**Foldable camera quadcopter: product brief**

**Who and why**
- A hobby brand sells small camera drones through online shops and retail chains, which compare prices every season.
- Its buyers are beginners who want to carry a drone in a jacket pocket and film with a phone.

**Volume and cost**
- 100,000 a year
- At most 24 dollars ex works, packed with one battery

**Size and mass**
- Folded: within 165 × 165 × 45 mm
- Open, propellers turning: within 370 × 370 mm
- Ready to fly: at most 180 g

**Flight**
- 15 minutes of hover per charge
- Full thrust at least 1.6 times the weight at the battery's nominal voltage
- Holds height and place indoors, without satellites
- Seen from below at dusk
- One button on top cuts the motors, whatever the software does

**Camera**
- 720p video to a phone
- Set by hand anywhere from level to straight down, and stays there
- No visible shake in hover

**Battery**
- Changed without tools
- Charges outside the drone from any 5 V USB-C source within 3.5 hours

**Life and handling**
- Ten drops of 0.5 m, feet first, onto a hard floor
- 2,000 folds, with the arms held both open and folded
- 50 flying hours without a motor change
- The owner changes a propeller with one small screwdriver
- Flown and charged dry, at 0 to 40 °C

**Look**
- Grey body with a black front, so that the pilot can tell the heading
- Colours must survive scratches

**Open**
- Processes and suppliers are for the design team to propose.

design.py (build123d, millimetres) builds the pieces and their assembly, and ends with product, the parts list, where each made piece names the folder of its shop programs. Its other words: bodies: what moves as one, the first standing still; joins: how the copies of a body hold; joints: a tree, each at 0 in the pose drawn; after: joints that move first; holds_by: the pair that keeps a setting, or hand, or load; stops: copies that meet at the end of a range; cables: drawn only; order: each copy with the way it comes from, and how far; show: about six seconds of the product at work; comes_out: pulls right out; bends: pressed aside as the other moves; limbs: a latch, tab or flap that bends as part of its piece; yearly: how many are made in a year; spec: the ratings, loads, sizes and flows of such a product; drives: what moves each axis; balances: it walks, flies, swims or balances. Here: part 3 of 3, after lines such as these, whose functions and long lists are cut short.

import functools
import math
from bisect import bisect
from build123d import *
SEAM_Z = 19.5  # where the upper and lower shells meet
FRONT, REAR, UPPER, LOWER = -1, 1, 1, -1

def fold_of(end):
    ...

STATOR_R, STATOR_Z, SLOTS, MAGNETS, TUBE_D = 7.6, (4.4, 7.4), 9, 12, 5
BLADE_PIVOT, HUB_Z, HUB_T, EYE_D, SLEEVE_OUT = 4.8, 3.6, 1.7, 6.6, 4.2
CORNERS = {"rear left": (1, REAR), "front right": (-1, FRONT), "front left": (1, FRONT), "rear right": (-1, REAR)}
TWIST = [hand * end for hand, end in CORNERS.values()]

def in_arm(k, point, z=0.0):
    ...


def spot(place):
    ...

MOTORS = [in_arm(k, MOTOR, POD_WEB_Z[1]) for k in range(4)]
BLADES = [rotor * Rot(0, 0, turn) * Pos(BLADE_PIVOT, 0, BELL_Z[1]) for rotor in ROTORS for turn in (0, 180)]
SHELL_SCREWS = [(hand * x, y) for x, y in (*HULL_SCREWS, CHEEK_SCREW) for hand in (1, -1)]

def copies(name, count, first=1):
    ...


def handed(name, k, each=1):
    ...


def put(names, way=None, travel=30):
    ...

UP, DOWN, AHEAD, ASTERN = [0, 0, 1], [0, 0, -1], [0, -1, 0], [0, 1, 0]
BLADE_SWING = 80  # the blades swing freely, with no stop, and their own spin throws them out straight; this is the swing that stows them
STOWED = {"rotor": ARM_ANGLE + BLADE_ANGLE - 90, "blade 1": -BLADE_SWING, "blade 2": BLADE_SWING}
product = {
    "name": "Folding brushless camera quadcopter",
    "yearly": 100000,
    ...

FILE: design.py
for k, (name, (hand, end)) in enumerate(CORNERS.items()):
    n, arm, spin = k + 1, handed("Arm", k)[0], [0, 0, TWIST[k]]
    motor = [f"Motor base-{n}", f"Motor stator-{n}", *copies("Motor bearing", 2, 2 * k + 1)]
    lower = "Hull-1" if end == REAR else "Front frame-1"
    product["bodies"] |= {
        f"{name} arm": [arm, *handed("Arm strip", k), f"Strip screw-{n}", f"Neck screw-{n}", f"Wire sleeve-{n}", f"Foot-{n}", f"Light board-{n}", *motor, *copies("Motor screw", 3, 3 * k + 1)],
        f"{name} rotor": [f"Motor rotor-{n}", f"Hub clamp-{n}", *copies("Blade screw", 2, 2 * k + 1)],
        **{f"{name} blade {i + 1}": [blade] for i, blade in enumerate(handed("Blade", k, 2))},
    }
    product["joints"] += [
        # The detent holds the arm open or folded; the greased preload ring takes up its end play and adds a little drag
        {"name": f"{name} fold", "type": "hinge", "on": "frame", "moves": f"{name} arm", "at": spot(in_arm(k, (0, 0), SEAM_Z)), "axis": [0, 0, -TWIST[k]], "range": [0, fold_of(end)],
         "holds_by": [f"Detent spring-{n}", arm], "after": {f"{name} {joint}": angle for joint, angle in STOWED.items()}},
        {"name": f"{name} rotor", "type": "hinge", "on": f"{name} arm", "moves": f"{name} rotor", "at": spot(MOTORS[k] * Pos(0, 0, STATOR_Z[0])), "axis": spin},
        *({"name": f"{name} blade {i + 1}", "type": "hinge", "on": f"{name} rotor", "moves": f"{name} blade {i + 1}", "at": spot(BLADES[2 * k + i] * Pos(0, 0, HUB_Z / 2)), "axis": spin,
           "range": [-BLADE_SWING, BLADE_SWING], "holds_by": "load"} for i in (0, 1)),
    ]
    product["stops"] += [{"joint": f"{name} fold", "at": angle, "between": [arm, lower]} for angle in (0, fold_of(end))]
    # Direct drive, 3 mN m an ampere through a loop of 0.6 ohm with the shared cell: the rotor asks 3.5 mN m in hover at 5200 rpm; 3.7 V gives 7200 rpm, 6.6 mN m and 0.73 N,
    # 1.85 times the weight in all, and a full cell 7900 rpm and 0.88 N; the peak is that of the 3 A limit
    product["drives"].append({"joint": f"{name} rotor", "by": [f"Motor stator-{n}", f"Motor rotor-{n}"], "rated": 0.006, "peak": 0.0084, "speed": 43200, "brake": False})
    product["order"] += [
        {"group": f"light {n}", "steps": [put([f"Foot-{n}"]), put([f"Light board-{n}"], UP, 12)]},
        # Motor and light come with their plugs on; both leads are laid in the open arm before the strip shuts it
        {"group": f"arm {n}", "steps": [put([arm]), put([f"Wire sleeve-{n}"], DOWN), put([*motor, f"Motor rotor-{n}"], UP), put(copies("Motor screw", 3, 3 * k + 1), DOWN),
                                        put([f"@light {n}"], DOWN), put(handed("Arm strip", k), DOWN), put([f"Strip screw-{n}", f"Neck screw-{n}"], DOWN)]},
    ]

product["order"] += [
    {"group": "camera", "steps": [put(["Camera front-1"]), put(["Camera module-1"], ASTERN), put(["Camera back-1"], ASTERN), put(["Camera screw-1"], ASTERN),
                                  put(["Camera window-1"], AHEAD), put(["Friction ring-1"], [1, 0, 0]), put(["Friction ring-2"], [-1, 0, 0])]},
    {"group": "charger", "steps": [put(["Charger board-1"]), put(["Charging socket-1"], UP)]},
    {"group": "battery", "steps": [put(["Battery case-1"]), put(["Cell-1", "Battery socket-1"], UP), put(["@charger"], UP), put(["Battery lid-1"], UP)]},
    {"group": "board", "steps": [put(["Main board-1"]), put([*copies("Arm socket", 4), *copies("Light socket", 4), *copies("Lead socket", 2)], UP), put(["Switch body-1", "Switch plunger-1"], UP),
                                 put(["Barometer frame-1"], UP), put(["Barometer pad-1"], UP)]},
    {"group": "tray", "steps": [put(["Tray-1"]), put(copies("Battery pad", 2), ASTERN, 8), put(["Battery header-1"], DOWN)]},
    # The preload rings are stretched onto the journals of the top shell and the shoulder covers, and go on with them
    {"group": "top", "steps": [put(["Top shell-1"]), put(["Preload ring-1", "Preload ring-4"], DOWN)]},
    {"group": "right cover", "steps": [put(["Right shoulder cover-1"]), put(["Preload ring-2"], DOWN)]},
    {"group": "left cover", "steps": [put(["Left shoulder cover-1"]), put(["Preload ring-3"], DOWN)]},
    put(["Front frame-1"]),
    put(["Flow module-1", "Video module-1"], UP),
    put(copies("Module screw", 4), UP),
    put(["Hull-1"], UP),
    put(copies("Belly screw", 2), DOWN),
    put(["@tray"], UP),
    put(copies("Tray screw", 4), UP),
    put(["@board"], UP),
    put(copies("Board screw", 4), UP),
    *(put([f"@arm {n}"], UP, 45) for n in range(1, 5)),
    put(copies("Detent spring", 4), UP),
    put(copies("Detent screw", 4), UP),
    *(put([f"Arm plug-{k + 1}"], [0, end, 0], 8) for k, (_, end) in enumerate(CORNERS.values())),
    put([*copies("Light plug", 4), *copies("Lead plug", 2)], UP),
    put(["@camera"], UP),
    put(["Button-1"], UP),
    put(["@left cover"], UP),
    put(["@right cover"], UP),
    put(["@top"], UP),
    put([*copies("Pivot screw", 4), *copies("Tip screw", 4), *copies("Shell screw", len(SHELL_SCREWS)), *copies("Frame screw", 2)], DOWN),
    put(["Nose surround-1"], AHEAD),
    put(copies("Nose screw", 2), AHEAD),
    put([*copies("Blade A", 4), *copies("Blade B", 4)], UP),
    put(copies("Hub clamp", 4), UP),
    put(copies("Blade screw", 8), UP),
    put(["@battery"], ASTERN, 85),
]
